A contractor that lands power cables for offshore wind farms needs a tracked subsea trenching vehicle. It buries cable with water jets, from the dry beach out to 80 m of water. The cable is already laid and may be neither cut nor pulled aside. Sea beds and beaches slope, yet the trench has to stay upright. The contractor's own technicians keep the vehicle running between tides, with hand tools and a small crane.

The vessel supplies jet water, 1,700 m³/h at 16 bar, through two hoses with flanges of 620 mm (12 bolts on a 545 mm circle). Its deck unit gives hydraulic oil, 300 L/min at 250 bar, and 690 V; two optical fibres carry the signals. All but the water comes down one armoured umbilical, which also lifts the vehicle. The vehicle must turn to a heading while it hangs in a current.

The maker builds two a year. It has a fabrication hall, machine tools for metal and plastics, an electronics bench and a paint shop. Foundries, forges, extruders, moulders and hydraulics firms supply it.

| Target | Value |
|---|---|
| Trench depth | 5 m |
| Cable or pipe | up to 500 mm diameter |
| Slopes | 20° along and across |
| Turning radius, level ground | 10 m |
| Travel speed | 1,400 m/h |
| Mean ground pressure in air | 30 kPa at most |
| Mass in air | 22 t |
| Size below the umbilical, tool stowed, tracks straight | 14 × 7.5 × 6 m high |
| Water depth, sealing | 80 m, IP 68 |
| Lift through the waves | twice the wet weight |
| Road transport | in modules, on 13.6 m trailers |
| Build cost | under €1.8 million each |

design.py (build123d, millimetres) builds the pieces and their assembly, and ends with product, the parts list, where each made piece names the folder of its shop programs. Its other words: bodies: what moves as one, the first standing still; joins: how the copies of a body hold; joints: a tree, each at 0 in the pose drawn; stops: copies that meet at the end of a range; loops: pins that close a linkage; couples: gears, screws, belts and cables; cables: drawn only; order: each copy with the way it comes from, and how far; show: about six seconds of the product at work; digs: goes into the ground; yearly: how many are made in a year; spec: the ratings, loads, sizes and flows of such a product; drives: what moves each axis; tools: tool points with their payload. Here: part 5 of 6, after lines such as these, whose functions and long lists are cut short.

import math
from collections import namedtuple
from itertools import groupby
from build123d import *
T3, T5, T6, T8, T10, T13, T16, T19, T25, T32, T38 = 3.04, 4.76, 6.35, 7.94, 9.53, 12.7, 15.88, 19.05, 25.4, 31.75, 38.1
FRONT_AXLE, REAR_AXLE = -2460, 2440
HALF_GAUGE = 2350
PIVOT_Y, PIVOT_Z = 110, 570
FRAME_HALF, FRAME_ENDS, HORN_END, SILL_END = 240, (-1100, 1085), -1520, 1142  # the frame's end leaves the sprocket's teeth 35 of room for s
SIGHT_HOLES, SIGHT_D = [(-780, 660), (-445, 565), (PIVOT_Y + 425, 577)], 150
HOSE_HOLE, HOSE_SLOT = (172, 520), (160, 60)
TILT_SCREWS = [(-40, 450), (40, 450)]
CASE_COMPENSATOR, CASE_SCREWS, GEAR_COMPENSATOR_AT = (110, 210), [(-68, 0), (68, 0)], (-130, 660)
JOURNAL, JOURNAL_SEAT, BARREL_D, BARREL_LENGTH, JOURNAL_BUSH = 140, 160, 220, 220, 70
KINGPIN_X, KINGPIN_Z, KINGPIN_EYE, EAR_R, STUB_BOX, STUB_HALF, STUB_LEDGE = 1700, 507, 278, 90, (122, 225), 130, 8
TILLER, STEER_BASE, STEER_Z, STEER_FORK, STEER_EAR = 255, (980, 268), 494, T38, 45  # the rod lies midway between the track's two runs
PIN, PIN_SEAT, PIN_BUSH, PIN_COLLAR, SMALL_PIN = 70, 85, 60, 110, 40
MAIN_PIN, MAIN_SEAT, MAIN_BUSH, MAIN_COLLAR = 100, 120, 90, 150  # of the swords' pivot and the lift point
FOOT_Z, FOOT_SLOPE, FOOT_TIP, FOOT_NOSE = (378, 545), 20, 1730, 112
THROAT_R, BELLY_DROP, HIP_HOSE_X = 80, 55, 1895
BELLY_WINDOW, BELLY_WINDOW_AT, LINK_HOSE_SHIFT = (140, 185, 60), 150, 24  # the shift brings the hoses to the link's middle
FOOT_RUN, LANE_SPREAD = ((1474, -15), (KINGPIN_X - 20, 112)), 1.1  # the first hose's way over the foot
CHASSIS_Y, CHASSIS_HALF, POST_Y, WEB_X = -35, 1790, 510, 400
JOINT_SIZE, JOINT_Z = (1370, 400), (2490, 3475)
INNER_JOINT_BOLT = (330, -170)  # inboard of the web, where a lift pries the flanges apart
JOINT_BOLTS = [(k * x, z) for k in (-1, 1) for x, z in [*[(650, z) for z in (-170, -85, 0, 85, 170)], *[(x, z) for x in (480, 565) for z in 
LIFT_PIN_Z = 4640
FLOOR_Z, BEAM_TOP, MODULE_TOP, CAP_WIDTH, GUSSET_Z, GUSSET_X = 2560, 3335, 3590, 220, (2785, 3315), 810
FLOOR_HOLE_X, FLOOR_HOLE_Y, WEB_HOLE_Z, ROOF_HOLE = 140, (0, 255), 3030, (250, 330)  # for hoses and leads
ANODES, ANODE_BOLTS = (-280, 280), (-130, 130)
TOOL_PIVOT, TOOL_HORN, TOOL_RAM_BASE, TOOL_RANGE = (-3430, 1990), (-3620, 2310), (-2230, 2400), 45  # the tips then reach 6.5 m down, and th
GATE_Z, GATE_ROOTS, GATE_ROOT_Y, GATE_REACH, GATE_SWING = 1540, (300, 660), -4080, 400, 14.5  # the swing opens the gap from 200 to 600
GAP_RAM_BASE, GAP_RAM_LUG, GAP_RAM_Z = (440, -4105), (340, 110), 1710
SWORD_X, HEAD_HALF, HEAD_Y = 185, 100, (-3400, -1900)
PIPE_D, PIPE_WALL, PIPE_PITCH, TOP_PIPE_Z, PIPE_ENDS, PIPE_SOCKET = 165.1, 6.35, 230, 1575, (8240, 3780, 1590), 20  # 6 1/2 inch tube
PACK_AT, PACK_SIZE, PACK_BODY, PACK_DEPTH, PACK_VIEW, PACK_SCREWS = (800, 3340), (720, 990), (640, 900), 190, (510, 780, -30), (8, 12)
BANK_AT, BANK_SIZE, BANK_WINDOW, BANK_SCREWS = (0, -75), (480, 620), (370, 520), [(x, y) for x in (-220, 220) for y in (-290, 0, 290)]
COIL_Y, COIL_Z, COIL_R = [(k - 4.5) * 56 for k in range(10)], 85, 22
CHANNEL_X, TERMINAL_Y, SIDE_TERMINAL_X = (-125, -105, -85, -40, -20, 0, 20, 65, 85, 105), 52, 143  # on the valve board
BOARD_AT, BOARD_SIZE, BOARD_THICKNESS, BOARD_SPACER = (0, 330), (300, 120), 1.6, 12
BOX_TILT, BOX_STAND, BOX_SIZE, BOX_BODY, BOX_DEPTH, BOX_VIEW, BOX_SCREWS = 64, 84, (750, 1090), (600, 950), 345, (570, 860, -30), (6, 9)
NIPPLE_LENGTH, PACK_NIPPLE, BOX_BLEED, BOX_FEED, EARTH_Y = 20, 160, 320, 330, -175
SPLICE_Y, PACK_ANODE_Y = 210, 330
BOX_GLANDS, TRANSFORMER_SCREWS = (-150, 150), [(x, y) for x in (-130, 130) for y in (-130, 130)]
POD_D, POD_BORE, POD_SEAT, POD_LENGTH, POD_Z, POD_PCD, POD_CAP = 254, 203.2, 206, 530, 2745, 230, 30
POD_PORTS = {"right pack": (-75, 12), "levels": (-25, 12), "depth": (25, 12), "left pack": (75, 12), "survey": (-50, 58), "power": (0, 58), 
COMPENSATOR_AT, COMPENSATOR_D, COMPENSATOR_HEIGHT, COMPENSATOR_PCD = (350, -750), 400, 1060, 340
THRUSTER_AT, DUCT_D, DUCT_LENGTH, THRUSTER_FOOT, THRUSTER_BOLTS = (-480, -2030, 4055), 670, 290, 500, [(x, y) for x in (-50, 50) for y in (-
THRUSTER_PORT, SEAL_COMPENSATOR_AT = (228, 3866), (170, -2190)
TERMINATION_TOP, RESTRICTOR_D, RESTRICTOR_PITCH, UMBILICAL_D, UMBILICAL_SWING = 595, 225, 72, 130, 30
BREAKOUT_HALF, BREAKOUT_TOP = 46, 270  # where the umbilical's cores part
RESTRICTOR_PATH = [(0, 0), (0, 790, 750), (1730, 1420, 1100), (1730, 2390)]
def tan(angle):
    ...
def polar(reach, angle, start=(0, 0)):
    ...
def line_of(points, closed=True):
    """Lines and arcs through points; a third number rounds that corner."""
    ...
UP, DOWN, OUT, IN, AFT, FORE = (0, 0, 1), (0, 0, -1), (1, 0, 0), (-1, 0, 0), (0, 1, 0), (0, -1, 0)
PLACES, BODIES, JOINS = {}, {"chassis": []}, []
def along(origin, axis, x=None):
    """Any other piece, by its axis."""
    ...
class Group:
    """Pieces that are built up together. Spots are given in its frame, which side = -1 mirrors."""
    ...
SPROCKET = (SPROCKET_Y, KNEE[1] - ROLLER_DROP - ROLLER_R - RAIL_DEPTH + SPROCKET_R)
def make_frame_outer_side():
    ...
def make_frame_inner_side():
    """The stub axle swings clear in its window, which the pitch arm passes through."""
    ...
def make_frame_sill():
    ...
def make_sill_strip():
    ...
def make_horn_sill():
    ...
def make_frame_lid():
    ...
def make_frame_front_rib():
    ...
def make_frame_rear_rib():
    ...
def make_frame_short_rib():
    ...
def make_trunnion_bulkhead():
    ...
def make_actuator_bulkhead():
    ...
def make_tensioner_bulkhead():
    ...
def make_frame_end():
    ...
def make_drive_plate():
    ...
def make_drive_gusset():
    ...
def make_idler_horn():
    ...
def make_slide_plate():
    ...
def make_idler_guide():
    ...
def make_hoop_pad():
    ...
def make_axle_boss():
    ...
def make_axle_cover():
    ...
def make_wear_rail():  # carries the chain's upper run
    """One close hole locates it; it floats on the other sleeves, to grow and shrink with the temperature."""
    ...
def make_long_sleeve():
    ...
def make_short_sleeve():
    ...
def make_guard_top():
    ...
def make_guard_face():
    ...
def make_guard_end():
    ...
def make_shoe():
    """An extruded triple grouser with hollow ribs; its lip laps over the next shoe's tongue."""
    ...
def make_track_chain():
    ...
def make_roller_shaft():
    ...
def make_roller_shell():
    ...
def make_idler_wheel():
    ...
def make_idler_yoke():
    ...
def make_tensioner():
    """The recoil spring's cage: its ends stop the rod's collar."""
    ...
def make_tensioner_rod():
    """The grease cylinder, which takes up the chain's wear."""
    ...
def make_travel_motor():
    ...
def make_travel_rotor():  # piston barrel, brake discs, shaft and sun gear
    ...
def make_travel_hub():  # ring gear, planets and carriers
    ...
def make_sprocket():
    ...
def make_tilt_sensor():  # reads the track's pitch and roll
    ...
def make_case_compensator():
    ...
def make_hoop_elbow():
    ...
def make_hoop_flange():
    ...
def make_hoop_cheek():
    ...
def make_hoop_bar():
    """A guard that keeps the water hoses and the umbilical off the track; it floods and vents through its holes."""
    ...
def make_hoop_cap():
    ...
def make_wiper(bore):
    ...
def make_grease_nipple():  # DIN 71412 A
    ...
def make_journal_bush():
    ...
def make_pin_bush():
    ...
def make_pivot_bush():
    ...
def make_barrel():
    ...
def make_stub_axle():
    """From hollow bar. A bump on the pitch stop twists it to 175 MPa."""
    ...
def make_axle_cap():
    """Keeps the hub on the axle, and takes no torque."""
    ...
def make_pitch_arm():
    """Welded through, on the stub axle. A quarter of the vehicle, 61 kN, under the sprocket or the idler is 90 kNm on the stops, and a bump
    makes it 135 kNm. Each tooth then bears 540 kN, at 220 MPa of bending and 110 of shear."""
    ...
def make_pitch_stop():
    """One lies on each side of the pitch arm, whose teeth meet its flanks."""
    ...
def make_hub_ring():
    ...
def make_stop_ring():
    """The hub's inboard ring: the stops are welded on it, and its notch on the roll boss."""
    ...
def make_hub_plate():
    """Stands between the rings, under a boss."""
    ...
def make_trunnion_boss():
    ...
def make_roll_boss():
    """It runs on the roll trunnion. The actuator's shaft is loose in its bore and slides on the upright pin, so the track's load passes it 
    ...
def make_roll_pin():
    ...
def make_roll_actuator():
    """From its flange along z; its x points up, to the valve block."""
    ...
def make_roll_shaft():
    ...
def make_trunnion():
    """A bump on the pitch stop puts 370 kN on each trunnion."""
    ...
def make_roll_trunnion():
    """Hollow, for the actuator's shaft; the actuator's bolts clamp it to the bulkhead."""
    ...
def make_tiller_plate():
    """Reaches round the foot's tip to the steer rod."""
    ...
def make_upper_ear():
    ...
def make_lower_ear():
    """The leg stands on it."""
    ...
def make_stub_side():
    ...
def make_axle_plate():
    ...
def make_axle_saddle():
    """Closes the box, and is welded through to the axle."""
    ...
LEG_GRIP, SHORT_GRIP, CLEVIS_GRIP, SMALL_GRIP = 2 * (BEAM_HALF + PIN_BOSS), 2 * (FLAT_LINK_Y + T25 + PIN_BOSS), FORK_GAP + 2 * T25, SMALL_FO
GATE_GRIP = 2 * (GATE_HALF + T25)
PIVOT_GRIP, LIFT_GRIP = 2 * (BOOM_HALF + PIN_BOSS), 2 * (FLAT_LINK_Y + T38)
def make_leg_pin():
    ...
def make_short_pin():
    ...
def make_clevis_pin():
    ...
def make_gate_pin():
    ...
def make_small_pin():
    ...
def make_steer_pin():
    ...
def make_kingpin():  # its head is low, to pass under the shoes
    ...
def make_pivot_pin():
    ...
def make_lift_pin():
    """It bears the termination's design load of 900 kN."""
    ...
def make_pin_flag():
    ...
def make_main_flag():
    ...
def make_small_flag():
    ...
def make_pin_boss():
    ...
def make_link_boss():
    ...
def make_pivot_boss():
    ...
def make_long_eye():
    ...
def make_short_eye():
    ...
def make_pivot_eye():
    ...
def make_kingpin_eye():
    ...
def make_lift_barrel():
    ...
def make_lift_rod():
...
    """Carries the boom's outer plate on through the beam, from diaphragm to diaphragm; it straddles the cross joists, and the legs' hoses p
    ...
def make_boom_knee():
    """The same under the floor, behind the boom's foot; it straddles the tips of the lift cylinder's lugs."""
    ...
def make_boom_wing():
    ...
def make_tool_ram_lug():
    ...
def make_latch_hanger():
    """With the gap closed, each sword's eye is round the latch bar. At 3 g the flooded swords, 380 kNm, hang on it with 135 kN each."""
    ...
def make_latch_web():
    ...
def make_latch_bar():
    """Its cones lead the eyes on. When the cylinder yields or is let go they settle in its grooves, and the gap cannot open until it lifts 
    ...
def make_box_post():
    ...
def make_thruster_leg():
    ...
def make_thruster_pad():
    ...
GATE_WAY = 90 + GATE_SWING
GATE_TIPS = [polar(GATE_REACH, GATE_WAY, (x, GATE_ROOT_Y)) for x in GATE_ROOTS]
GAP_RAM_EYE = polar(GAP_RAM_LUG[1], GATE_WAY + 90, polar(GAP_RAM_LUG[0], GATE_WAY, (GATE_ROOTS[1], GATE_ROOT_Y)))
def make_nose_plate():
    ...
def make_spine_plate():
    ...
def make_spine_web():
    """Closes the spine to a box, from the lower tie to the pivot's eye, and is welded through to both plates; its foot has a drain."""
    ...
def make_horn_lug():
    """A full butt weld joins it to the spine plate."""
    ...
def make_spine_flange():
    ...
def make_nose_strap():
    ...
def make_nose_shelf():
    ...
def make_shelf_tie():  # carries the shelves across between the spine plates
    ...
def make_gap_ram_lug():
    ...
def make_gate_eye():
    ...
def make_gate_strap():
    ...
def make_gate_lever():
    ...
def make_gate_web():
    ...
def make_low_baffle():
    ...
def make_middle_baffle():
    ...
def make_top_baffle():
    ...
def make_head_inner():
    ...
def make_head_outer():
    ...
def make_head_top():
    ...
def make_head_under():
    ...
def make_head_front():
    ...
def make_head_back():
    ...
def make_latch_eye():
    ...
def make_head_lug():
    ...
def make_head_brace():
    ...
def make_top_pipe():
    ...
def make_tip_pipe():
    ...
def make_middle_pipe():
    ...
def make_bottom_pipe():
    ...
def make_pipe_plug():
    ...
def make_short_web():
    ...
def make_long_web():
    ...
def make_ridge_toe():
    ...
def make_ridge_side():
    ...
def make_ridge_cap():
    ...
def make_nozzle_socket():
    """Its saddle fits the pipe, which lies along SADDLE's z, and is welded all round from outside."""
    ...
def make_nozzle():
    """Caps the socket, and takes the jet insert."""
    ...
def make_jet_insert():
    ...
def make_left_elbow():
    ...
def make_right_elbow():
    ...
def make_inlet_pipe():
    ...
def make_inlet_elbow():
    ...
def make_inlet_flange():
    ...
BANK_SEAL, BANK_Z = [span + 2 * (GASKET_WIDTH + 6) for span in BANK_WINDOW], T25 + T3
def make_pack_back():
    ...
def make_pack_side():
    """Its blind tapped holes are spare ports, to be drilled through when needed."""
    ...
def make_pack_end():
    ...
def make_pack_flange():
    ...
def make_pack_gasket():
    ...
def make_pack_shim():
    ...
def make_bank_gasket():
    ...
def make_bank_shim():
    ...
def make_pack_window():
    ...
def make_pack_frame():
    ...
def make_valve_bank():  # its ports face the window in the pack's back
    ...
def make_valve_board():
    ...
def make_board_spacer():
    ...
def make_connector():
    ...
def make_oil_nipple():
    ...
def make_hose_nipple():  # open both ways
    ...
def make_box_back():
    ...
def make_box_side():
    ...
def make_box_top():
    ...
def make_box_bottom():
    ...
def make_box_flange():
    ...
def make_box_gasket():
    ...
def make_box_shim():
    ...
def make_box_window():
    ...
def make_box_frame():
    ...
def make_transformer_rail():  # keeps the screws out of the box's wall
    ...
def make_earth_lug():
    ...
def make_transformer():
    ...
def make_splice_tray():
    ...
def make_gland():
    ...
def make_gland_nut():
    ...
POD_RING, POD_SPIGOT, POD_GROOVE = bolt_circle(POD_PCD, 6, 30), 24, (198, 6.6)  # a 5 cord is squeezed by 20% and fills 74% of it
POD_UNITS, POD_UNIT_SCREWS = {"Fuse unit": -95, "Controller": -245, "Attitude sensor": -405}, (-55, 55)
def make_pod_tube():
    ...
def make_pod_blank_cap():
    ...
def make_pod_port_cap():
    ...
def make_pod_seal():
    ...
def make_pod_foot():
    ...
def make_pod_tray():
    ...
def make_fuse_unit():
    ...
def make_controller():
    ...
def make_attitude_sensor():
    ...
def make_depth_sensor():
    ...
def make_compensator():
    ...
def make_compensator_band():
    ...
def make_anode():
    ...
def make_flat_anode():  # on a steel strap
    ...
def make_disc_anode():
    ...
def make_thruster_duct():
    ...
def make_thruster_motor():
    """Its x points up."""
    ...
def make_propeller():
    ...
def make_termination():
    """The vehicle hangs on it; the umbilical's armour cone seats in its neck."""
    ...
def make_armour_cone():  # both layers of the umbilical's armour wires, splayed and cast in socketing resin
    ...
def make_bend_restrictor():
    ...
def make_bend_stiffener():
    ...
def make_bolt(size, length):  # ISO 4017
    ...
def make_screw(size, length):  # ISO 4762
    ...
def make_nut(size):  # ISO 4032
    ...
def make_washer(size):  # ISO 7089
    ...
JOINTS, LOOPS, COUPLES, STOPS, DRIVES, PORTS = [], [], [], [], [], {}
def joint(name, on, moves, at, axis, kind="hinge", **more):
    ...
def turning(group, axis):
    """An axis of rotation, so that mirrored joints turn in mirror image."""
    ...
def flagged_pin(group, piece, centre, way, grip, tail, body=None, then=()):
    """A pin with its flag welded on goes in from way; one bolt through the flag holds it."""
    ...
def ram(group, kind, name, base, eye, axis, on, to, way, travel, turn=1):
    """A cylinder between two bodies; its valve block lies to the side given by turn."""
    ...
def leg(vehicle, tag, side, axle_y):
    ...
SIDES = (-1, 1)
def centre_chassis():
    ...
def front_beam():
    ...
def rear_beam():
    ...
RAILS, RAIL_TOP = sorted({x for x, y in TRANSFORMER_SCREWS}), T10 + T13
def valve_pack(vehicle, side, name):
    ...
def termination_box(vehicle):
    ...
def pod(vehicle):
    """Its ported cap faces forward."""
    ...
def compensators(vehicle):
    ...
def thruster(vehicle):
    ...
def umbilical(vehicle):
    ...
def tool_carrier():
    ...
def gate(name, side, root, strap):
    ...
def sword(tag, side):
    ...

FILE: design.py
def jet_tool(vehicle):
    pair = ram(vehicle, "Tool", "tool", (0, *TOOL_RAM_BASE), (0, *TOOL_HORN), OUT, "chassis", "carrier", DOWN, 800)
    flagged_pin(vehicle, "Clevis pin", (0, *TOOL_RAM_BASE), IN, CLEVIS_GRIP, (0, *polar(1, 30)))
    vehicle.take(tool_carrier(), [(0, -150, -450), (0, -1500, 0)])
    flagged_pin(vehicle, "Pivot pin", (0, *TOOL_PIVOT), IN, PIVOT_GRIP, (0, *polar(1, 45)))
    flagged_pin(vehicle, "Clevis pin", (0, *TOOL_HORN), IN, CLEVIS_GRIP, (0, *polar(1, 290)), "carrier")
    # Opening the gap takes the swords off their stow latch; they can then be lowered. While they are open and level,
    # the controller keeps every lift out of 8 to 22 degrees, where the legs' heels swing past them.
    joint("sword lowering", "chassis", "carrier", [0, *TOOL_PIVOT], [-1, 0, 0], range=[0, TOOL_RANGE], after={f"{tag} gap": 2 * GATE_SWING for tag in ("right", "left")})
    STOPS.append({"joint": "sword lowering", "at": TOOL_RANGE, "between": pair})
    # The tool cylinder lowers the swords by pulling: 526 kN at 210 bar, on 0.332 m at the least. Fully down, the jets less the swords' weight
    # take 90 to 110 kNm, and the rest is for the soil. Flooded and level in air the swords take 127 kNm, which is 384 of its 660 kN of push.
    DRIVES.append({"joint": "sword lowering", "by": pair, "rated": 174000, "peak": 207000, "speed": 2, "brake": True})
    for tag, side in (("right", -1), ("left", 1)):
        here = Group(tag, "carrier", side=side, reach=700)
        here.steps = vehicle.steps
        inner, outer = gate(f"{tag} inner gate", side, GATE_ROOTS[0], "Gate strap"), gate(f"{tag} outer gate", side, GATE_ROOTS[1], "Gate lever")
        here.take(outer, AFT)
        flagged_pin(here, "Gate pin", (GATE_ROOTS[1], GATE_ROOT_Y, GATE_Z), UP, GATE_GRIP, IN)
        base, eye = (*GAP_RAM_BASE, GAP_RAM_Z), (*GAP_RAM_EYE, GAP_RAM_Z)
        pair = ram(here, "Gap", f"{tag} gap", base, eye, UP, "carrier", outer.body, [(-120, 30, 0), (0, 600, 0)], None)
        flagged_pin(here, "Small pin", base, DOWN, SMALL_GRIP, (*polar(1, 290), 0), then=[(0, 0, -60)])
        flagged_pin(here, "Small pin", eye, DOWN, SMALL_GRIP, (*polar(1, GATE_WAY + 235), 0), outer.body, [(-180, 0, -60)])
        here.take(inner, (-0.1, 1, 0))
        flagged_pin(here, "Gate pin", (GATE_ROOTS[0], GATE_ROOT_Y, GATE_Z), UP, GATE_GRIP, IN)
        blade, end = sword(tag, side)
        here.take(blade, [(70, 0, 0), (0, 170, 0), (0, 0, -1200)])
        for tip in GATE_TIPS:
            flagged_pin(here, "Gate pin", (*tip, GATE_Z), DOWN, GATE_GRIP, (*polar(1, 150), 0), blade.body)
        upright = turning(here, DOWN)
        joint(f"{tag} gap", "carrier", outer.body, here.point(GATE_ROOTS[1], GATE_ROOT_Y, GATE_Z), upright, range=[0, 2 * GATE_SWING])
        joint(f"{tag} sword", outer.body, blade.body, here.point(*GATE_TIPS[1], GATE_Z), upright)
        joint(f"{tag} inner gate", "carrier", inner.body, here.point(GATE_ROOTS[0], GATE_ROOT_Y, GATE_Z), upright)
        LOOPS.append({"between": [inner.body, blade.body], "at": here.point(*GATE_TIPS[0], GATE_Z), "axis": [0, 0, 1]})
        # The gap cylinder's counterbalance valves are set to let go at 10 kN on the sword's tip, a third of what bends it;
        # the controller stops the tracks as soon as a gap moves by itself.
        DRIVES.append({"joint": f"{tag} gap", "by": pair, "rated": 8000, "peak": 9500, "speed": 2, "brake": True})  # 44 kN pulling on 0.19 m
        TOOLS.append({"on": end, "at": here.point(SWORD_X, PIPE_ENDS[0], TOP_PIPE_Z), "payload_kg": 0})


# ---------------------------------------------------------------- the whole vehicle, in its order of assembly
TOOLS, FLOWS, LOADS = [], [], []
LEGS = {"front right": (-1, FRONT_AXLE), "front left": (1, FRONT_AXLE), "rear right": (-1, REAR_AXLE), "rear left": (1, REAR_AXLE)}
vehicle = Group("vehicle", "chassis", reach=800)
vehicle.take(centre_chassis())
pod(vehicle)
compensators(vehicle)
PACKS = {side: valve_pack(vehicle, side, f"{name} valve pack") for side, name in zip(SIDES, ("right", "left"))}
for beam, end, face, anode_y in ((front_beam(), -1, FRONT_JOINT, FRONT_AXLE + 400), (rear_beam(), 1, REAR_JOINT - 2 * T25, REAR_AXLE - 400)):
    beam.put("Anode", [along((x, anode_y, FLOOR_Z + T13), UP, OUT) for x in ANODES], [(0, 0, 200), (0, -end * 700, 0)])
    beam.bolt("Bolt M12x20", [(x, anode_y + y, FLOOR_Z + T13 + 6) for x in ANODES for y in ANODE_BOLTS], UP, then=[(0, 0, 220), (0, -end * 700, 0)])
    vehicle.take(beam, (0, end, 0))
    for side in SIDES:
        vehicle.bolt("Bolt M20x50", [(x, face, middle + z) for middle in JOINT_Z for x, z in JOINT_BOLTS if x * side > WEB_X], FORE)
        inner = [(side * INNER_JOINT_BOLT[0], face, middle + INNER_JOINT_BOLT[1]) for middle in JOINT_Z]
        vehicle.bolt("Bolt M20x50", inner, FORE, then=[(0, 0, -300), (0, -end * 350, 0), (side * 900, 0, 0)])
jet_tool(vehicle)
for tag, (side, axle_y) in LEGS.items():
    leg(vehicle, tag, side, axle_y)
BOX = termination_box(vehicle)
thruster(vehicle)
umbilical(vehicle)


# ---------------------------------------------------------------- hoses and leads
CABLES, HOSE, LEAD, EARTH, OPTICAL = [], "black rubber", "#2a2f38 plastic", "#7fb52b plastic", "#e0b020 plastic"
MAIN_HOSE, DRAIN_HOSE, MOTOR_HOSE, RAM_HOSE, SMALL_HOSE, POWER_LEAD, SIGNAL_LEAD, FIBRE = 52, 36, 29, 18, 12, 24, 10, 3
BANK_X, CONNECTOR_X, CONNECTOR_REACH = PACK_AT[0] + BANK_Z, PACK_AT[0] + T25 + 70, PACK_BODY[1] / 2 + 50
# The ports of a bank lie on a grid of 70 by 65, and further apart for the main hoses, so that a spanner goes on each nut
COLUMNS, MAIN_COLUMNS = [(k - 2) * 70 for k in range(5)], (110, 10, -60)
TOOL_ROW, FRONT_ROWS, REAR_ROWS, CROSS_ROW, TOP_ROW = 3045, (3110, 3175), (3240, 3305), 3390, 3480
LEAD_Z, OIL_Z = 3230, 3300
MAINS = (MAIN_HOSE, MAIN_HOSE, DRAIN_HOSE)
Service = namedtuple("Service", "d finish y lane")  # y: its place in the leg; lane: its place from the kingpin and up the track's side
TRACK_LINES = [Service(MOTOR_HOSE, HOSE, -56, 0), Service(MOTOR_HOSE, HOSE, -24, 32), Service(RAM_HOSE, HOSE, 3, 59), Service(SMALL_HOSE, HOSE, 21, 77), Service(SMALL_HOSE, HOSE, 36, 92), Service(SIGNAL_LEAD, LEAD, 50, 106)]
# Loops inside the track frame pay out for steer, pitch and roll: an S in the lines that go aft, and nested bights (out, back, far end) in the roll actuator's
LOOP_X, LOOP_ENDS, ROLL_BIGHTS = -150, (1040, 770), ((-212, -90, 850), (-194, -108, 832))


def on(body, *points, side=1, y=0):
    return [(body, Vector(p[0] * side, p[1] + y, p[2])) for p in map(tuple, points)]


def cable(diameter, finish, route, radius=None):
    """route: (body, point) pairs; each corner is rounded, to 3.3 diameters unless a radius is given."""
    ways = [(b - a).normalized() for (_, a), (_, b) in zip(route, route[1:])]
    through = [(*route[0], ways[0])]
    for (body, corner), before, after in zip(route[1:], ways, ways[1:]):
        setback = (radius or 3.3 * diameter) * tan(before.get_angle(after) / 2)
        through += [(body, corner - before * setback, before), (body, corner + after * setback, after)] if setback > 5 else [(body, corner, (before + after).normalized())]
    through.append((*route[-1], ways[-1]))
    CABLES.append({"d": diameter, "finish": finish, "through": [[body, [round(v, 1) for v in point], [round(v, 4) for v in way]] for body, point, way in through]})


def into_ram(name, k, way, stub):
    """The last two points of a line to the k-th port of a cylinder's valve block."""
    points, half = PORTS[name]
    return on(f"{name} barrel", *[Vector(points[k]) + Vector(way) * (half + run) for run in (stub, 0)])


def from_bank(side, y, x, z):
    """From a port of a valve bank to its lane in the middle of the chassis."""
    return on("chassis", (BANK_X, y, z), (x, y, z), side=side, y=CHASSIS_Y)


def from_connector(side, y, up, x, z):
    """From a connector on top of a valve pack (up = 1) or under it, round the bearer to the height z."""
    tip, turn = (PACK_AT[1] + up * (CONNECTOR_REACH + run) for run in (0, 80))
    return on("chassis", (CONNECTOR_X, y, tip), (CONNECTOR_X, y, turn), (x, y, turn), (x, y, z), side=side, y=CHASSIS_Y)


def leg_lines(tag, side, axle_y):
    """They run inside the outrigger, box link and shin, then flat on the foot and over the tiller, where no shoe reaches."""
    end = 1 if axle_y > 0 else -1
    rows, here, sight_y = REAR_ROWS if end > 0 else FRONT_ROWS, {"side": side, "y": axle_y}, SIGHT_HOLES[2][0]

    def in_track(*points):
        return on(f"{tag} track", *[(HALF_GAUGE + x, y - PIVOT_Y, z) for x, y, z in points], **here)

    def to_beam(row, column, x):
        """The rear rows sink to the height of the front ones, to pass between the bolted flanges."""
        start = from_bank(side, end * COLUMNS[column], x, rows[row]) if column is not None else from_connector(side, end * 100, -1, 700, rows[row] - 25) + on("chassis", (x, end * 100, rows[row] - 25), side=side, y=CHASSIS_Y)
        sink = on("chassis", (x, 500, start[-1][1].Z), (x, 1400, start[-1][1].Z - rows[row] + FRONT_ROWS[row]), side=side) if end > 0 else []
        return start + sink

    def down_the_leg(head, y):
        x, z = abs(head[-1][1].X), head[-1][1].Z
        chassis = on("chassis", (x, y, z), (WEB_X + 150, y, WEB_HOLE_Z + 10), (1150, y, 2990), (1700, y, 2620), (HIP_HOSE_X + 10, y, 2545), (HIP_HOSE_X, y, 2400), **here)
        centred = y + LINK_HOSE_SHIFT
        link = on(f"{tag} box link", (1860, centred, 2200), (1790, centred, 2010), (1400, centred, 1540), **here)
        return [*head, *chassis, *link, *on(f"{tag} knuckle", (1138, centred, 1510), (1138, y, 1285), (1250, y, 1130), **here)]

    # Travel motor, its drain, roll actuator, and the lead for both
    ports, lead = PORTS[f"{tag} roll"], to_beam(0, None, 180)
    for k, (diameter, finish, y, lane) in enumerate(TRACK_LINES):
        head = lead if finish == LEAD else to_beam(1, *((k, 40 + lane) if end < 0 else (4 - k, 132 - lane)))
        aft, low = LANE_SPREAD * lane, FOOT_Z[1] + 18
        clamped = [(p[0], p[1] + aft, FOOT_Z[1] + diameter / 2) for p in FOOT_RUN]
        route = down_the_leg(head, y) + on(f"{tag} knuckle", (1290, y, 880), (1412, aft - 40, 745), (1412, aft - 40, low + 62), *clamped, **here)
        route += on(f"{tag} stub", (KINGPIN_X + 150, 175 + aft, low), **here)
        rise, beyond = lane - 52, (-46, 2, 38, 0, 0, 60)[k]
        route += in_track((-FRAME_HALF - 70, sight_y, SIGHT_HOLES[2][1] + rise))
        if diameter == SMALL_HOSE:
            (out, back, far), (_, y, z) = ROLL_BIGHTS[k - 3], ports[k - 3]
            y -= axle_y - PIVOT_Y
            route += in_track((out, sight_y, SIGHT_HOLES[2][1] + rise), (out, 720, z), (out, far, z), (back, far, z), (back, y, z)) + on(f"{tag} track", ports[k - 3])
        else:
            route += in_track((LOOP_X, sight_y, SIGHT_HOLES[2][1] + rise), (LOOP_X, LOOP_ENDS[0], HOSE_HOLE[1] + rise), (HOSE_HOLE[0], LOOP_ENDS[1], HOSE_HOLE[1] + rise))
            route += in_track((HOSE_HOLE[0], 1200, HOSE_HOLE[1] + rise), (305, 1360, SPROCKET[1] + beyond), (305, SPROCKET[0] - 70, SPROCKET[1] + beyond))
        cable(diameter, finish, route)
    cable(SIGNAL_LEAD, LEAD, in_track((HOSE_HOLE[0], 960, HOSE_HOLE[1] + rise), (0, 1000, TILT_SCREWS[0][1]), (0, FRAME_ENDS[1] - 45, TILT_SCREWS[0][1])))
    cable(SIGNAL_LEAD, LEAD, in_track((HOSE_HOLE[0], 920, HOSE_HOLE[1] + rise), (120, 840, 730), (LOOP_X, 700, 730)) + on(f"{tag} track", *[Vector(ports[2]) - Vector(side * run, 0, 0) for run in (110, 0)]))

    # From the track's compensator to the gear case, and its level sensor's branch
    (x, z), nose, slot = GEAR_COMPENSATOR_AT, FRAME_ENDS[1] - CASE_COMPENSATOR[1], HOSE_HOLE[1] + 30
    cable(SMALL_HOSE, HOSE, in_track((x, nose, z), (x, nose - 70, z), (60, nose - 70, z), (HOSE_HOLE[0], 990, slot), (HOSE_HOLE[0], 1280, slot), (180, 1370, SPROCKET[1] + 40), (180, SPROCKET[0] - 75, SPROCKET[1] + 40)))
    cable(SIGNAL_LEAD, LEAD, in_track((HOSE_HOLE[0], 1000, HOSE_HOLE[1] + rise), (60, 1010, z), (x + CASE_COMPENSATOR[0] / 2, 1010, z)))

    # Steer cylinder: out of the shin's inboard side, and into the valve block from above
    for k, y in enumerate((-82, -97, 50)):
        route = down_the_leg(to_beam(0, k, 60 + 30 * k), y) if k < 2 else on(f"{tag} knuckle", (1250, y, 1110), **here)
        y = (-26, -10, 22)[k]
        route += on(f"{tag} knuckle", (1230, y, 1030), (1085 - 16 * k, y, 1010), (1085 - 16 * k, STEER_BASE[1] + 75, 800), **here)
        cable(SMALL_HOSE if k < 2 else SIGNAL_LEAD, HOSE if k < 2 else LEAD, route + into_ram(f"{tag} steer", 2 - k, UP, 110))

    # Lift cylinder
    for k, lane in enumerate((135, 158, 180)):
        x, route = FLOOR_HOLE_X + 22 * (k - 1), to_beam(0, k + 2, lane) if k < 2 else on("chassis", (lane, -end * 450, lead[-1][1].Z), **here)
        route += on("chassis", (lane, -end * 330, route[-1][1].Z), (lane, -end * 130, 2960), (x, 0, 2820), (x, 0, 2470), (250, 103, 2280 - 30 * k), **here)
        cable(RAM_HOSE if k < 2 else SIGNAL_LEAD, HOSE if k < 2 else LEAD, route + into_ram(f"{tag} lift", k, AFT, 63))


def tool_lines(tag, side):
    for k, offset in enumerate((-15, 0, 15)):
        head = from_bank(side, -COLUMNS[k], 45 + offset, TOOL_ROW) if k < 2 else from_connector(side, -100, 1, 740, TOOL_ROW - 30) + on("chassis", (45 + offset, CHASSIS_Y - 100, TOOL_ROW - 30), side=side)
        x = 88 + offset
        route = head + on("chassis", (45 + offset, FRONT_FACE - 60, TOOL_ROW), (x, -2900, 2800), (x, -3130, 2560), (x, -3250, 2150), side=side)
        route += on("carrier", (x, -3450, 2130), (x, -3750, 1990), (x, -3990 - offset, 1880), side=side)
        cable(SMALL_HOSE if k < 2 else SIGNAL_LEAD, HOSE if k < 2 else LEAD, route + into_ram(f"{tag} gap", 2 - k, UP, 150))


def into_pod(port, stub):
    x, z = POD_PORTS[port]
    return on("chassis", *[(x, CHASSIS_Y - POD_LENGTH / 2 - POD_CAP - 50 - run, POD_Z + z) for run in (stub, 0)])


def in_box(*points):
    return on("chassis", *[BOX.point(*p) for p in points])


def from_umbilical(side, y, z, drop, floor):
    """From the termination's side down through the roof, at drop from the middle of its hole."""
    x, aft = ROOF_HOLE[0] + drop[0], ROOF_HOLE[1] + drop[1]
    here = {"side": side, "y": CHASSIS_Y}
    return on("termination", (BREAKOUT_HALF, y, LIFT_PIN_Z + z), (ROOF_HOLE[0] + 90, y, LIFT_PIN_Z + z), **here) + on("chassis", (x, aft, LIFT_PIN_Z + z - 260), (x, aft, floor), **here)


def oil_lines():
    top = LIFT_PIN_Z + TERMINATION_TOP
    path = Plane.YZ * line_of(RESTRICTOR_PATH, closed=False)
    through = [(Vector(0, 0, BREAKOUT_TOP - TERMINATION_TOP), Vector(UP)), *[(path @ (k / 20), path % (k / 20)) for k in range(21)], (Vector(0, *RESTRICTOR_PATH[-1]) + Vector(0, 0, 700), Vector(UP))]
    CABLES.append({"d": UMBILICAL_D, "finish": HOSE, "through": [["termination", [round(v, 1) for v in point + Vector(0, CHASSIS_Y, top)], [round(v, 4) for v in way]] for point, way in through]})

    # Pressure, return and drain: to the right bank, and on to the left one
    for diameter, column, (y, z), drop in zip(MAINS, MAIN_COLUMNS, ((28, 238), (-28, 238), (0, 180)), ((-15, 50), (40, 10), (-20, -45))):
        cable(diameter, HOSE, from_umbilical(-1, y, z, drop, TOP_ROW) + from_bank(-1, column, 600, TOP_ROW)[::-1])
        cable(diameter, HOSE, from_bank(1, column, -BANK_X, CROSS_ROW))

    # Thruster, with its drain
    for diameter, column, lane, y in zip((MOTOR_HOSE, MOTOR_HOSE, RAM_HOSE), MAIN_COLUMNS, (40, 75, 105), (-36, 6, 42)):
        (x, z), y = THRUSTER_PORT, THRUSTER_AT[1] + y
        cable(diameter, HOSE, from_bank(1, column, lane, TOP_ROW) + on("chassis", (lane, -1400, 3440), (lane, y, 3440), (x, y, 3500), (x, y, z)))

    # From its compensator to the chamber between the thruster's motor seal and its sea seal, and the level sensor's lead
    (x, y), nose, port = SEAL_COMPENSATOR_AT, MODULE_TOP - CASE_COMPENSATOR[1], (THRUSTER_PORT[0], THRUSTER_AT[1] - 66)
    cable(SMALL_HOSE, HOSE, on("chassis", (x, y, nose), (x, y, nose - 70), (*port, nose - 70), (*port, THRUSTER_PORT[1])))
    cable(SIGNAL_LEAD, LEAD, on("chassis", (x - CASE_COMPENSATOR[0] / 2, y, nose + 60), (10, y, nose + 60), (10, y, LEAD_Z), (10, -1100, LEAD_Z), (10, CHASSIS_Y + COMPENSATOR_AT[1], 2950)))

    # Tool cylinder
    for k, lane in enumerate((85, 107, 125)):
        head = from_bank(-1, -COLUMNS[k + 2], lane, TOOL_ROW) if k < 2 else from_connector(-1, 0, 1, 700, 3600) + on("chassis", (-660, -175, 3540), (-660, -175, TOOL_ROW - 30), (-lane, -175, TOOL_ROW - 30), y=CHASSIS_Y)
        x, y = -FLOOR_HOLE_X - 22 * (k - 1), FRONT_AXLE + FLOOR_HOLE_Y[1]
        route = head + on("chassis", (-lane, y + 150, TOOL_ROW), (x, y, 2850), (x, y, 2265 - 10 * k))
        cable(RAM_HOSE if k < 2 else SIGNAL_LEAD, HOSE if k < 2 else LEAD, route + into_ram("tool", k, IN, 95 + 22 * (k - 1)))

    # From the compensators to the open nipples of the termination box and the valve packs' housings
    feed, (x, y) = in_box(*[(0, BOX_FEED, -NIPPLE_LENGTH - run) for run in (0, 130)]), COMPENSATOR_AT
    cable(SMALL_HOSE, HOSE, feed + on("chassis", (0, -1300, feed[1][1].Z), (0, CHASSIS_Y + y, OIL_Z), (x - COMPENSATOR_D / 2 + 10, CHASSIS_Y + y, OIL_Z)))
    for side in SIDES:
        nipple = [PACKS[side].point(0, -PACK_BODY[1] / 2 - NIPPLE_LENGTH - run, PACK_NIPPLE) for run in (130, 0)]
        z = nipple[0][2]
        cable(SMALL_HOSE, HOSE, on("chassis", (x, y + 130, z), (x, -50, z), (PACK_AT[0] + PACK_NIPPLE - 30, -50, z), side=side, y=CHASSIS_Y) + on("chassis", *nipple), 30)


def supply_leads():
    """Two leads, each with power cores and fibres: from the umbilical to the termination box, and from there to the pod."""
    def into_box(side):
        x, mouth = side * BOX_GLANDS[1], -BOX_BODY[1] / 2 - T10 - 135
        boom = on("chassis", (45, FRONT_FACE - 80, 3130), (60, -2960, 2830), (BOX_GLANDS[1], -3130, 2625), (BOX_GLANDS[1], -3400, 2310), side=side)
        return boom + in_box((x, mouth - 90, 200), (x, -380, 200), (x / 2, -230, 150), (x / 2, -150, 150))

    cable(POWER_LEAD, LEAD, from_umbilical(1, 0, 230, (0, 0), 3620) + on("chassis", (-45, 0, 3620), (-45, -1000, 3620), (-45, -1500, LEAD_Z), (-45, FRONT_FACE + 150, LEAD_Z)) + into_box(-1))
    cable(POWER_LEAD, LEAD, into_pod("power", 1645)[::-1] + on("chassis", (0, FRONT_AXLE + 160, 2880), (0, FRONT_AXLE - 60, 3110)) + into_box(1))
    for x in RAILS:
        lug, gland, lane = EARTH_Y - 22, math.copysign(BOX_GLANDS[1], x), math.copysign(200, x)
        cable(5, EARTH, in_box((x, lug, RAIL_TOP + 3), (x, lug - 60, RAIL_TOP + 3), (gland, -400, 178), (gland, 22 - T10 - BOX_BODY[1] / 2, 178)))
        cable(FIBRE, OPTICAL, in_box((gland, -440, 200), (lane, -300, 200), (lane, SPLICE_Y + 30, RAIL_TOP + 15), (math.copysign(110, x), SPLICE_Y + 30, RAIL_TOP + 15)), 35)
    cable(8, OPTICAL, into_pod("power", 395)[:1] + into_pod("fibre", 200))

    cable(SIGNAL_LEAD, LEAD, into_pod("levels", 195)[::-1] + on("chassis", (-100, CHASSIS_Y + COMPENSATOR_AT[1], 2900), (130 - COMPENSATOR_AT[0], CHASSIS_Y + COMPENSATOR_AT[1], 2900)))
    cable(SIGNAL_LEAD, LEAD, on("chassis", *[(side * (COMPENSATOR_AT[0] - 130), COMPENSATOR_AT[1], 2950) for side in SIDES], y=CHASSIS_Y))
    for side, port in zip(SIDES, ("right pack", "left pack")):
        cable(SMALL_HOSE + 2, LEAD, into_pod(port, 100)[::-1] + on("chassis", (260, -POD_LENGTH / 2 - 180, POD_Z), (260, 0, 2700), (CONNECTOR_X, 0, 2700), (CONNECTOR_X, 0, PACK_AT[1] - CONNECTOR_REACH), side=side, y=CHASSIS_Y))

    # Inside the pod: the supply and every branch end on the fuse unit, which also feeds the controller, and through it the attitude sensor; the fibre passes over it
    cap = CHASSIS_Y - POD_LENGTH / 2 - POD_CAP
    fuses, controller, attitude = (POD_CAP + POD_SPIGOT - z for z in POD_UNITS.values())

    def in_pod(*points):
        return on("chassis", *[(x, cap + run, POD_Z + z) for x, run, z in points])

    for port, (x, z) in POD_PORTS.items():
        end = [(x / 2, 82, 35), (x / 2, controller - 75, 35)] if port == "fibre" else [(x / 2, run, z - 30 if z < 30 else z - 50) for run in (86, fuses - 50)]
        cable(*{"fibre": (FIBRE, OPTICAL), "power": (6, LEAD)}.get(port, (4, LEAD)), in_pod((x, 20 if port == "depth" else 12, z), (x, 62, z), *end), 8)
    cable(6, LEAD, in_pod((0, fuses + 50, 0), (0, controller - 75, 0)))
    cable(4, LEAD, in_pod((0, controller + 75, 0), (0, attitude - 60, 0)))


def pack_wiring(side):
    """From the connectors to the board's supply, CAN and transducer terminals, and from each output to its coil.
    Each leg's connector has one branch to the transducer terminal and one to the CAN terminal."""
    pack, terminal_z, port_z = PACKS[side], T25 + BOARD_SPACER + BOARD_THICKNESS + 5, T25 + 70
    leads = [(0, -1, -240, 27), (0, -1, 215, -37), (-100, -1, 240, 11), (100, -1, 260, 21), (-100 * side, 1, 215, 41), (-100, -1, 272, -31), (100, -1, 284, -43), (0, 1, 240, 31)]
    for n, (x, end, lane, y) in enumerate(leads if side < 0 else leads[:-1]):
        start, turn, terminal = end * (PACK_BODY[1] / 2 - 12), end * (PACK_BODY[1] / 2 - 40), (math.copysign(SIDE_TERMINAL_X, lane), BOARD_AT[1] + y, terminal_z)
        points = [(x, start, port_z), (x, turn, port_z), (lane, turn, port_z + 8 * n), (lane, terminal[1], port_z + 8 * n), (lane, *terminal[1:]), terminal]
        cable(6, LEAD, on("chassis", *[pack.point(*p) for p in points]), 18)
    for row in SIDES:
        y, riser, lane = BOARD_AT[1] + row * TERMINAL_Y, BOARD_AT[1] + row * (TERMINAL_Y + 20), row * 165
        for n, (x, coil) in enumerate(zip(CHANNEL_X[::-row], COIL_Y[::-1])):
            z, coil_y = BANK_Z + COIL_Z + COIL_R + 20 + 5 * n, BANK_AT[1] + coil
            points = [(x, y, terminal_z), (x, riser, terminal_z), (x, riser, z), (lane, riser, z), (lane, coil_y, z), (lane, coil_y, BANK_Z + COIL_Z + COIL_R)]
            cable(4, LEAD, on("chassis", *[pack.point(*p) for p in points]))


for tag, (side, axle_y) in LEGS.items():
    leg_lines(tag, side, axle_y)
for tag, side in (("right", -1), ("left", 1)):
    tool_lines(tag, side)
    pack_wiring(side)
oil_lines()
supply_leads()


def copies(shape, piece):
    return [place * shape for place in PLACES[piece]]


if __name__ == "__main__":
    assembly = Compound(children=[
        *copies(make_frame_outer_side(), "Frame outer side"),  # Frame outer side
        *copies(make_frame_inner_side(), "Frame inner side"),  # Frame inner side
        *copies(make_frame_sill(), "Frame sill"),  # Frame sill
        *copies(make_sill_strip(), "Sill strip"),  # Sill strip
        *copies(make_horn_sill(), "Horn sill"),  # Horn sill
        *copies(make_frame_lid(), "Frame lid"),  # Frame lid
        *copies(make_frame_front_rib(), "Frame front rib"),  # Frame front rib
        *copies(make_frame_rear_rib(), "Frame rear rib"),  # Frame rear rib
        *copies(make_frame_short_rib(), "Frame short rib"),  # Frame short rib
        *copies(make_trunnion_bulkhead(), "Trunnion bulkhead"),  # Trunnion bulkhead
        *copies(make_actuator_bulkhead(), "Actuator bulkhead"),  # Actuator bulkhead
        *copies(make_tensioner_bulkhead(), "Tensioner bulkhead"),  # Tensioner bulkhead
        *copies(make_frame_end(), "Frame end"),  # Frame end
        *copies(make_drive_plate(), "Drive plate"),  # Drive plate
        *copies(make_drive_gusset(), "Drive gusset"),  # Drive gusset
        *copies(make_idler_horn(), "Idler horn"),  # Idler horn
        *copies(make_slide_plate(), "Slide plate"),  # Slide plate
        *copies(make_idler_guide(), "Idler guide"),  # Idler guide
        *copies(make_hoop_pad(), "Hoop pad"),  # Hoop pad
        *copies(make_axle_boss(), "Axle boss"),  # Axle boss
        *copies(make_axle_cover(), "Axle cover"),  # Axle cover
        *copies(make_wear_rail(), "Wear rail"),  # Wear rail
        *copies(make_long_sleeve(), "Long sleeve"),  # Long sleeve
        *copies(make_short_sleeve(), "Short sleeve"),  # Short sleeve
        *copies(make_guard_top(), "Guard top"),  # Guard top
        *copies(make_guard_face(), "Guard face"),  # Guard face
        *copies(make_guard_end(), "Guard end"),  # Guard end

        *copies(make_shoe(), "Shoe"),  # Shoe
        *copies(make_track_chain(), "Track chain"),  # Track chain
        *copies(make_roller_shaft(), "Roller shaft"),  # Roller shaft
        *copies(make_roller_shell(), "Roller shell"),  # Roller shell
        *copies(make_idler_wheel(), "Idler wheel"),  # Idler wheel
        *copies(make_idler_yoke(), "Idler yoke"),  # Idler yoke
        *copies(make_tensioner(), "Tensioner"),  # Tensioner
        *copies(make_tensioner_rod(), "Tensioner rod"),  # Tensioner rod
        *copies(make_travel_motor(), "Travel motor"),  # Travel motor
        *copies(make_travel_rotor(), "Travel rotor"),  # Travel rotor
        *copies(make_travel_hub(), "Travel hub"),  # Travel hub
        *copies(make_sprocket(), "Sprocket"),  # Sprocket
        *copies(make_tilt_sensor(), "Tilt sensor"),  # Tilt sensor
        *copies(make_case_compensator(), "Case compensator"),  # Case compensator
        *copies(make_hoop_elbow(), "Hoop elbow"),  # Hoop elbow
        *copies(make_hoop_flange(), "Hoop flange"),  # Hoop flange
        *copies(make_hoop_cheek(), "Hoop cheek"),  # Hoop cheek
        *copies(make_hoop_bar(), "Hoop bar"),  # Hoop bar
        *copies(make_hoop_cap(), "Hoop cap"),  # Hoop cap
        *copies(make_journal_bush(), "Journal bush"),  # Journal bush
        *copies(make_pin_bush(), "Pin bush"),  # Pin bush
        *copies(make_pivot_bush(), "Pivot bush"),  # Pivot bush
        *copies(make_wiper(JOURNAL), "Journal wiper"),  # Journal wiper
        *copies(make_wiper(PIN), "Pin wiper"),  # Pin wiper
        *copies(make_wiper(MAIN_PIN), "Pivot wiper"),  # Pivot wiper
        *copies(make_grease_nipple(), "Grease nipple"),  # Grease nipple
        *copies(make_barrel(), "Barrel"),  # Barrel
        *copies(make_stub_axle(), "Stub axle"),  # Stub axle
        *copies(make_axle_cap(), "Axle cap"),  # Axle cap
        *copies(make_pitch_arm(), "Pitch arm"),  # Pitch arm
        *copies(make_pitch_stop(), "Pitch stop"),  # Pitch stop
        *copies(make_hub_ring(), "Hub ring"),  # Hub ring
        *copies(make_stop_ring(), "Stop ring"),  # Stop ring
        *copies(make_hub_plate(), "Hub plate"),  # Hub plate
        *copies(make_trunnion_boss(), "Trunnion boss"),  # Trunnion boss
        *copies(make_roll_boss(), "Roll boss"),  # Roll boss
        *copies(make_roll_pin(), "Roll pin"),  # Roll pin
        *copies(make_roll_actuator(), "Roll actuator"),  # Roll actuator
        *copies(make_roll_shaft(), "Roll shaft"),  # Roll shaft
        *copies(make_trunnion(), "Trunnion"),  # Trunnion
        *copies(make_roll_trunnion(), "Roll trunnion"),  # Roll trunnion
        *copies(make_tiller_plate(), "Tiller plate"),  # Tiller plate
        *copies(make_upper_ear(), "Upper ear"),  # Upper ear
        *copies(make_lower_ear(), "Lower ear"),  # Lower ear
        *copies(make_stub_side(), "Stub side"),  # Stub side
        *copies(make_axle_plate(), "Axle plate"),  # Axle plate
        *copies(make_axle_saddle(), "Axle saddle"),  # Axle saddle
        *copies(make_leg_pin(), "Leg pin"),  # Leg pin
        *copies(make_short_pin(), "Short pin"),  # Short pin
        *copies(make_clevis_pin(), "Clevis pin"),  # Clevis pin
        *copies(make_gate_pin(), "Gate pin"),  # Gate pin
        *copies(make_small_pin(), "Small pin"),  # Small pin
        *copies(make_steer_pin(), "Steer pin"),  # Steer pin
        *copies(make_pivot_pin(), "Pivot pin"),  # Pivot pin
        *copies(make_lift_pin(), "Lift pin"),  # Lift pin
        *copies(make_pin_flag(), "Pin flag"),  # Pin flag
        *copies(make_small_flag(), "Small flag"),  # Small flag
        *copies(make_main_flag(), "Main flag"),  # Main flag
        *copies(make_pin_boss(), "Pin boss"),  # Pin boss
        *copies(make_link_boss(), "Link boss"),  # Link boss
        *copies(make_pivot_boss(), "Pivot boss"),  # Pivot boss
        *copies(make_long_eye(), "Long eye"),  # Long eye
        *copies(make_short_eye(), "Short eye"),  # Short eye
        *copies(make_pivot_eye(), "Pivot eye"),  # Pivot eye
        *copies(make_kingpin_eye(), "Kingpin eye"),  # Kingpin eye
        *copies(make_lift_barrel(), "Lift barrel"),  # Lift barrel
        *copies(make_lift_rod(), "Lift rod"),  # Lift rod
        *copies(make_tool_barrel(), "Tool barrel"),  # Tool barrel
        *copies(make_tool_rod(), "Tool rod"),  # Tool rod
        *copies(make_steer_barrel(), "Steer barrel"),  # Steer barrel
        *copies(make_steer_rod(), "Steer rod"),  # Steer rod
        *copies(make_gap_barrel(), "Gap barrel"),  # Gap barrel
        *copies(make_gap_rod(), "Gap rod"),  # Gap rod
        *copies(make_link_side(), "Link side"),  # Link side
        *copies(make_link_back(), "Link back"),  # Link back
        *copies(make_link_doubler(), "Link doubler"),  # Link doubler
        *copies(make_link_belly(), "Link belly"),  # Link belly
        *copies(make_link_rib(), "Link rib"),  # Link rib
        *copies(make_link_lug(), "Link lug"),  # Link lug
        *copies(make_flat_link(), "Flat link"),  # Flat link
        *copies(make_knuckle_cheek(), "Knuckle cheek"),  # Knuckle cheek
        *copies(make_shin_front(), "Shin front"),  # Shin front
        *copies(make_shin_back(), "Shin back"),  # Shin back
        *copies(make_shin_lip(), "Shin lip"),  # Shin lip
        *copies(make_throat_plate(), "Throat plate"),  # Throat plate
        *copies(make_shin_wall(), "Shin wall"),  # Shin wall
        *copies(make_foot_top(), "Foot top"),  # Foot top
        *copies(make_hose_clamp(), "Hose clamp"),  # Hose clamp
        *copies(make_foot_sole(), "Foot sole"),  # Foot sole
        *copies(make_toe_sole(), "Toe sole"),  # Toe sole
        *copies(make_toe_plate(), "Toe plate"),  # Toe plate
        *copies(make_neck_plate(), "Neck plate"),  # Neck plate
        *copies(make_arm_cheek(), "Arm cheek"),  # Arm cheek
        *copies(make_arm_top(), "Arm top"),  # Arm top
        *copies(make_arm_under(), "Arm under"),  # Arm under
        *copies(make_steer_arm(), "Steer arm"),  # Steer arm
        *copies(make_steer_gusset(), "Steer gusset"),  # Steer gusset
        *copies(make_steer_lug(), "Steer lug"),  # Steer lug
        *copies(make_kingpin(), "Kingpin"),  # Kingpin
        *copies(make_chassis_frame(), "Chassis frame"),  # Chassis frame
        *copies(make_post_flange(), "Post flange"),  # Post flange
        *copies(make_keel_plate(), "Keel plate"),  # Keel plate
        *copies(make_keel_ramp(), "Keel ramp"),  # Keel ramp
        *copies(make_girder_middle(), "Girder middle"),  # Girder middle
        *copies(make_girder_end(), "Girder end"),  # Girder end
        *copies(make_deck_middle(), "Deck middle"),  # Deck middle
        *copies(make_deck_end(), "Deck end"),  # Deck end
        *copies(make_arch_web(), "Arch web"),  # Arch web
        *copies(make_arch_soffit(), "Arch soffit"),  # Arch soffit
        *copies(make_crown_web(), "Crown web"),  # Crown web
        *copies(make_rear_web(), "Rear web"),  # Rear web
        *copies(make_roof_half(), "Roof half"),  # Roof half
        *copies(make_roof_slope(), "Roof slope"),  # Roof slope
        *copies(make_ring_band(), "Ring band"),  # Ring band
        *copies(make_lift_beam(), "Lift beam"),  # Lift beam
        *copies(make_lift_lug(), "Lift lug"),  # Lift lug
        *copies(make_swing_stop(), "Swing stop"),  # Swing stop
        *copies(make_pack_bearer(), "Pack bearer"),  # Pack bearer
        *copies(make_joint_flange(), "Joint flange"),  # Joint flange
        *copies(make_tapped_flange(), "Tapped flange"),  # Tapped flange
        *copies(make_front_root(), "Front root"),  # Front root
        *copies(make_front_cheek(), "Front cheek"),  # Front cheek
        *copies(make_rear_root(), "Rear root"),  # Rear root
        *copies(make_rear_cheek(), "Rear cheek"),  # Rear cheek
        *copies(make_hip_cheek(), "Hip cheek"),  # Hip cheek
        *copies(make_outrigger_top(), "Outrigger top"),  # Outrigger top
        *copies(make_outrigger_under(), "Outrigger under"),  # Outrigger under
        *copies(make_outrigger_soffit(), "Outrigger soffit"),  # Outrigger soffit
        *copies(make_ram_lug(), "Ram lug"),  # Ram lug
        *copies(make_cross_joist(), "Cross joist"),  # Cross joist
        *copies(make_long_joist(), "Long joist"),  # Long joist
        *copies(make_front_web(), "Front web"),  # Front web
        *copies(make_tail_web(), "Tail web"),  # Tail web
        *copies(make_front_cap(), "Front cap"),  # Front cap
        *copies(make_front_roof(), "Front roof"),  # Front roof
        *copies(make_tail_roof(), "Tail roof"),  # Tail roof
        *copies(make_beam_floor(), "Beam floor"),  # Beam floor
        *copies(make_inner_diaphragm(), "Inner diaphragm"),  # Inner diaphragm
        *copies(make_boom_diaphragm(), "Boom diaphragm"),  # Boom diaphragm
        *copies(make_tail_diaphragm(), "Tail diaphragm"),  # Tail diaphragm
        *copies(make_front_upstand(), "Front upstand"),  # Front upstand
        *copies(make_square_upstand(), "Square upstand"),  # Square upstand
        *copies(make_long_gusset(), "Long gusset"),  # Long gusset
        *copies(make_short_gusset(), "Short gusset"),  # Short gusset
        *copies(make_floor_gusset(), "Floor gusset"),  # Floor gusset
        *copies(make_boom_inner(), "Boom inner"),  # Boom inner
        *copies(make_boom_outer(), "Boom outer"),  # Boom outer
        *copies(make_boom_top(), "Boom top"),  # Boom top
        *copies(make_boom_under(), "Boom under"),  # Boom under
        *copies(make_boom_wing(), "Boom wing"),  # Boom wing
        *copies(make_boom_web(), "Boom web"),  # Boom web
        *copies(make_boom_knee(), "Boom knee"),  # Boom knee
        *copies(make_tool_ram_lug(), "Tool ram lug"),  # Tool ram lug
        *copies(make_latch_hanger(), "Latch hanger"),  # Latch hanger
        *copies(make_latch_web(), "Latch web"),  # Latch web
        *copies(make_latch_bar(), "Latch bar"),  # Latch bar
        *copies(make_box_post(), "Box post"),  # Box post
        *copies(make_thruster_leg(), "Thruster leg"),  # Thruster leg
        *copies(make_thruster_pad(), "Thruster pad"),  # Thruster pad
        *copies(make_nose_plate(), "Nose plate"),  # Nose plate
        *copies(make_spine_plate(), "Spine plate"),  # Spine plate
        *copies(make_spine_web(), "Spine web"),  # Spine web
        *copies(make_horn_lug(), "Horn lug"),  # Horn lug
        *copies(make_spine_flange(), "Spine flange"),  # Spine flange
        *copies(make_nose_strap(), "Nose strap"),  # Nose strap
        *copies(make_nose_shelf(), "Nose shelf"),  # Nose shelf
        *copies(make_shelf_tie(), "Shelf tie"),  # Shelf tie
        *copies(make_gap_ram_lug(), "Gap ram lug"),  # Gap ram lug
        *copies(make_gate_eye(), "Gate eye"),  # Gate eye
        *copies(make_gate_strap(), "Gate strap"),  # Gate strap
        *copies(make_gate_lever(), "Gate lever"),  # Gate lever
        *copies(make_gate_web(), "Gate web"),  # Gate web
        *copies(make_low_baffle(), "Low baffle"),  # Low baffle
        *copies(make_middle_baffle(), "Middle baffle"),  # Middle baffle
        *copies(make_top_baffle(), "Top baffle"),  # Top baffle
        *copies(make_head_inner(), "Head inner"),  # Head inner
        *copies(make_head_outer(), "Head outer"),  # Head outer
        *copies(make_head_top(), "Head top"),  # Head top
        *copies(make_head_under(), "Head under"),  # Head under
        *copies(make_head_front(), "Head front"),  # Head front
        *copies(make_head_back(), "Head back"),  # Head back
        *copies(make_latch_eye(), "Latch eye"),  # Latch eye
        *copies(make_head_lug(), "Head lug"),  # Head lug
        *copies(make_head_brace(), "Head brace"),  # Head brace
        *copies(make_top_pipe(), "Top pipe"),  # Top pipe
        *copies(make_tip_pipe(), "Tip pipe"),  # Tip pipe
        *copies(make_middle_pipe(), "Middle pipe"),  # Middle pipe
        *copies(make_bottom_pipe(), "Bottom pipe"),  # Bottom pipe
        *copies(make_pipe_plug(), "Pipe plug"),  # Pipe plug
        *copies(make_short_web(), "Short web"),  # Short web
        *copies(make_long_web(), "Long web"),  # Long web
        *copies(make_ridge_toe(), "Ridge toe"),  # Ridge toe
        *copies(make_ridge_side(), "Ridge side"),  # Ridge side
        *copies(make_ridge_cap(), "Ridge cap"),  # Ridge cap
        *copies(make_nozzle_socket(), "Nozzle socket"),  # Nozzle socket
        *copies(make_nozzle(), "Nozzle"),  # Nozzle
        *copies(make_jet_insert(), "Jet insert"),  # Jet insert
        *copies(make_left_elbow(), "Left elbow"),  # Left elbow
        *copies(make_right_elbow(), "Right elbow"),  # Right elbow
        *copies(make_inlet_pipe(), "Inlet pipe"),  # Inlet pipe
        *copies(make_inlet_elbow(), "Inlet elbow"),  # Inlet elbow
        *copies(make_inlet_flange(), "Inlet flange"),  # Inlet flange
        *copies(make_pack_back(), "Pack back"),  # Pack back
        *copies(make_pack_side(), "Pack side"),  # Pack side
        *copies(make_pack_end(), "Pack end"),  # Pack end
        *copies(make_pack_flange(), "Pack flange"),  # Pack flange
        *copies(make_pack_gasket(), "Pack gasket"),  # Pack gasket
        *copies(make_pack_shim(), "Pack shim"),  # Pack shim
        *copies(make_bank_gasket(), "Bank gasket"),  # Bank gasket
        *copies(make_bank_shim(), "Bank shim"),  # Bank shim
        *copies(make_pack_window(), "Pack window"),  # Pack window
        *copies(make_pack_frame(), "Pack frame"),  # Pack frame
        *copies(make_valve_bank(), "Valve bank"),  # Valve bank
        *copies(make_valve_board(), "Valve board"),  # Valve board
        *copies(make_board_spacer(), "Board spacer"),  # Board spacer
        *copies(make_connector(), "Connector"),  # Connector
        *copies(make_connector(), "Power connector"),  # Power connector
        *copies(make_connector(), "Fibre connector"),  # Fibre connector
        *copies(make_oil_nipple(), "Oil nipple"),  # Oil nipple
        *copies(make_hose_nipple(), "Hose nipple"),  # Hose nipple
        *copies(make_box_back(), "Box back"),  # Box back
        *copies(make_box_side(), "Box side"),  # Box side
        *copies(make_box_top(), "Box top"),  # Box top
        *copies(make_box_bottom(), "Box bottom"),  # Box bottom
        *copies(make_box_flange(), "Box flange"),  # Box flange
        *copies(make_box_gasket(), "Box gasket"),  # Box gasket
        *copies(make_box_shim(), "Box shim"),  # Box shim
        *copies(make_box_window(), "Box window"),  # Box window
        *copies(make_box_frame(), "Box frame"),  # Box frame
        *copies(make_transformer_rail(), "Transformer rail"),  # Transformer rail
        *copies(make_earth_lug(), "Earth lug"),  # Earth lug
        *copies(make_transformer(), "Transformer"),  # Transformer
        *copies(make_splice_tray(), "Splice tray"),  # Splice tray
        *copies(make_gland(), "Gland"),  # Gland
        *copies(make_gland_nut(), "Gland nut"),  # Gland nut
        *copies(make_pod_tube(), "Pod tube"),  # Pod tube
        *copies(make_pod_blank_cap(), "Pod blank cap"),  # Pod blank cap
        *copies(make_pod_port_cap(), "Pod port cap"),  # Pod port cap
        *copies(make_pod_seal(), "Pod seal"),  # Pod seal
        *copies(make_pod_foot(), "Pod foot"),  # Pod foot
        *copies(make_pod_tray(), "Pod tray"),  # Pod tray
        *copies(make_fuse_unit(), "Fuse unit"),  # Fuse unit
        *copies(make_controller(), "Controller"),  # Controller
        *copies(make_attitude_sensor(), "Attitude sensor"),  # Attitude sensor
        *copies(make_depth_sensor(), "Depth sensor"),  # Depth sensor
        *copies(make_compensator(), "Compensator"),  # Compensator
        *copies(make_compensator_band(), "Compensator band"),  # Compensator band
        *copies(make_anode(), "Anode"),  # Anode
        *copies(make_flat_anode(), "Flat anode"),  # Flat anode
        *copies(make_disc_anode(), "Disc anode"),  # Disc anode
        *copies(make_thruster_duct(), "Thruster duct"),  # Thruster duct
        *copies(make_thruster_motor(), "Thruster motor"),  # Thruster motor
        *copies(make_propeller(), "Propeller"),  # Propeller
        *copies(make_termination(), "Termination"),  # Termination
        *copies(make_armour_cone(), "Armour cone"),  # Armour cone
        *copies(make_bend_restrictor(), "Bend restrictor"),  # Bend restrictor
        *copies(make_bend_stiffener(), "Bend stiffener"),  # Bend stiffener
        *copies(make_bolt(10, 30), "Bolt M10x30"),  # Bolt M10x30
        *copies(make_bolt(12, 20), "Bolt M12x20"),  # Bolt M12x20
        *copies(make_bolt(12, 30), "Bolt M12x30"),  # Bolt M12x30
        *copies(make_bolt(12, 35), "Bolt M12x35"),  # Bolt M12x35
        *copies(make_bolt(16, 130), "Bolt M16x130"),  # Bolt M16x130
        *copies(make_bolt(16, 40), "Bolt M16x40"),  # Bolt M16x40
        *copies(make_bolt(16, 50), "Bolt M16x50"),  # Bolt M16x50
        *copies(make_bolt(16, 60), "Bolt M16x60"),  # Bolt M16x60
        *copies(make_bolt(16, 70), "Bolt M16x70"),  # Bolt M16x70
        *copies(make_bolt(20, 50), "Bolt M20x50"),  # Bolt M20x50
        *copies(make_bolt(8, 16), "Bolt M8x16"),  # Bolt M8x16
        *copies(make_bolt(8, 30), "Bolt M8x30"),  # Bolt M8x30
        *copies(make_nut(16), "Nut M16"),  # Nut M16
        *copies(make_screw(10, 20), "Screw M10x20"),  # Screw M10x20
        *copies(make_screw(10, 35), "Screw M10x35"),  # Screw M10x35
        *copies(make_screw(10, 50), "Screw M10x50"),  # Screw M10x50
        *copies(make_screw(16, 40), "Screw M16x40"),  # Screw M16x40
        *copies(make_screw(20, 40), "Screw M20x40"),  # Screw M20x40
        *copies(make_screw(3, 20), "Screw M3x20"),  # Screw M3x20
        *copies(make_screw(3, 8), "Screw M3x8"),  # Screw M3x8
        *copies(make_screw(6, 10), "Screw M6x10"),  # Screw M6x10
        *copies(make_screw(6, 16), "Screw M6x16"),  # Screw M6x16
        *copies(make_screw(6, 20), "Screw M6x20"),  # Screw M6x20
        *copies(make_screw(8, 20), "Screw M8x20"),  # Screw M8x20
        *copies(make_screw(8, 45), "Screw M8x45"),  # Screw M8x45
        *copies(make_screw(8, 50), "Screw M8x50"),  # Screw M8x50
        *copies(make_washer(16), "Washer M16"),  # Washer M16
    ])

# ---------------------------------------------------------------- product
S355, STAINLESS, BRONZE = "structural steel S355", "stainless steel 316", "phosphor bronze"
ALLOY = "alloy steel 42CrMo4"  # bar, quenched and tempered as sold
HIGH_STRENGTH = ALLOY
ALUMINIUM, SHEET_ALUMINIUM, ACETAL = "aluminium 6061-T6", "aluminium 5052-H32", "acetal (POM)"
NITRILE, FR4 = "rubber NBR", "FR4"
WHITE, RED, GREY, BLACK = "white paint", "#b3231b paint", "#7d7b84 paint", "#1d2126 paint"
BARE, NICKEL, ANODISED, BLACK_ANODISED = "stainless steel", "nickel", "aluminium", "black anodised aluminium"
BLACK_PLASTIC, SMOKED, RUBBER, GREEN = "black plastic", "#18213a plastic", "black rubber", "green plastic"


def made(folder, material, finish, **more):
    return {"folder": folder, "material": material, "finish": finish, **more}


def bought(name, finish, grams, **more):
    return {"bought": name, "finish": finish, "grams": grams, **more}


def fastener(name):
    return {"bought": name, "material": STAINLESS, "finish": BARE}  # A4-80, torqued, and set with threadlocker in steel and jointing compound in aluminium


def high_tensile(name):
    """Set with threadlocker on bare faces, and tightened to 110 kN (M16) or 160 kN (M20).
    The anodes protect them, so they are ordered no harder than 350 HV, against hydrogen cracking."""
    return {"bought": name, "material": ALLOY, "finish": "zinc flake"}


PIECES = {
    "Frame outer side": made("frame_outer_side", S355, WHITE),
    "Frame inner side": made("frame_inner_side", S355, WHITE),
    "Frame sill": made("frame_sill", S355, WHITE),
    "Sill strip": made("sill_strip", S355, WHITE),
    "Horn sill": made("horn_sill", S355, WHITE),
    "Frame lid": made("frame_lid", S355, WHITE),
    "Frame front rib": made("frame_front_rib", S355, WHITE),
    "Frame rear rib": made("frame_rear_rib", S355, WHITE),
    "Frame short rib": made("frame_short_rib", S355, WHITE),
    "Trunnion bulkhead": made("trunnion_bulkhead", S355, WHITE),
    "Actuator bulkhead": made("actuator_bulkhead", S355, WHITE),
    "Tensioner bulkhead": made("tensioner_bulkhead", S355, WHITE),
    "Frame end": made("frame_end", S355, WHITE),
    "Drive plate": made("drive_plate", S355, WHITE),
    "Drive gusset": made("drive_gusset", S355, WHITE),
    "Idler horn": made("idler_horn", S355, WHITE),
    "Slide plate": made("slide_plate", S355, WHITE),
    "Idler guide": made("idler_guide", S355, WHITE),
    "Hoop pad": made("hoop_pad", S355, WHITE),
    "Axle boss": made("axle_boss", S355, WHITE),
    "Axle cover": made("axle_cover", STAINLESS, BARE),
    "Wear rail": made("wear_rail", ACETAL, BLACK_PLASTIC),
    "Long sleeve": made("long_sleeve", STAINLESS, BARE),
    "Short sleeve": made("short_sleeve", STAINLESS, BARE),
    "Guard top": made("guard_top", S355, WHITE),
    "Guard face": made("guard_face", S355, WHITE),
    "Guard end": made("guard_end", S355, WHITE),
    "Shoe": made("shoe", ALUMINIUM, BLACK),
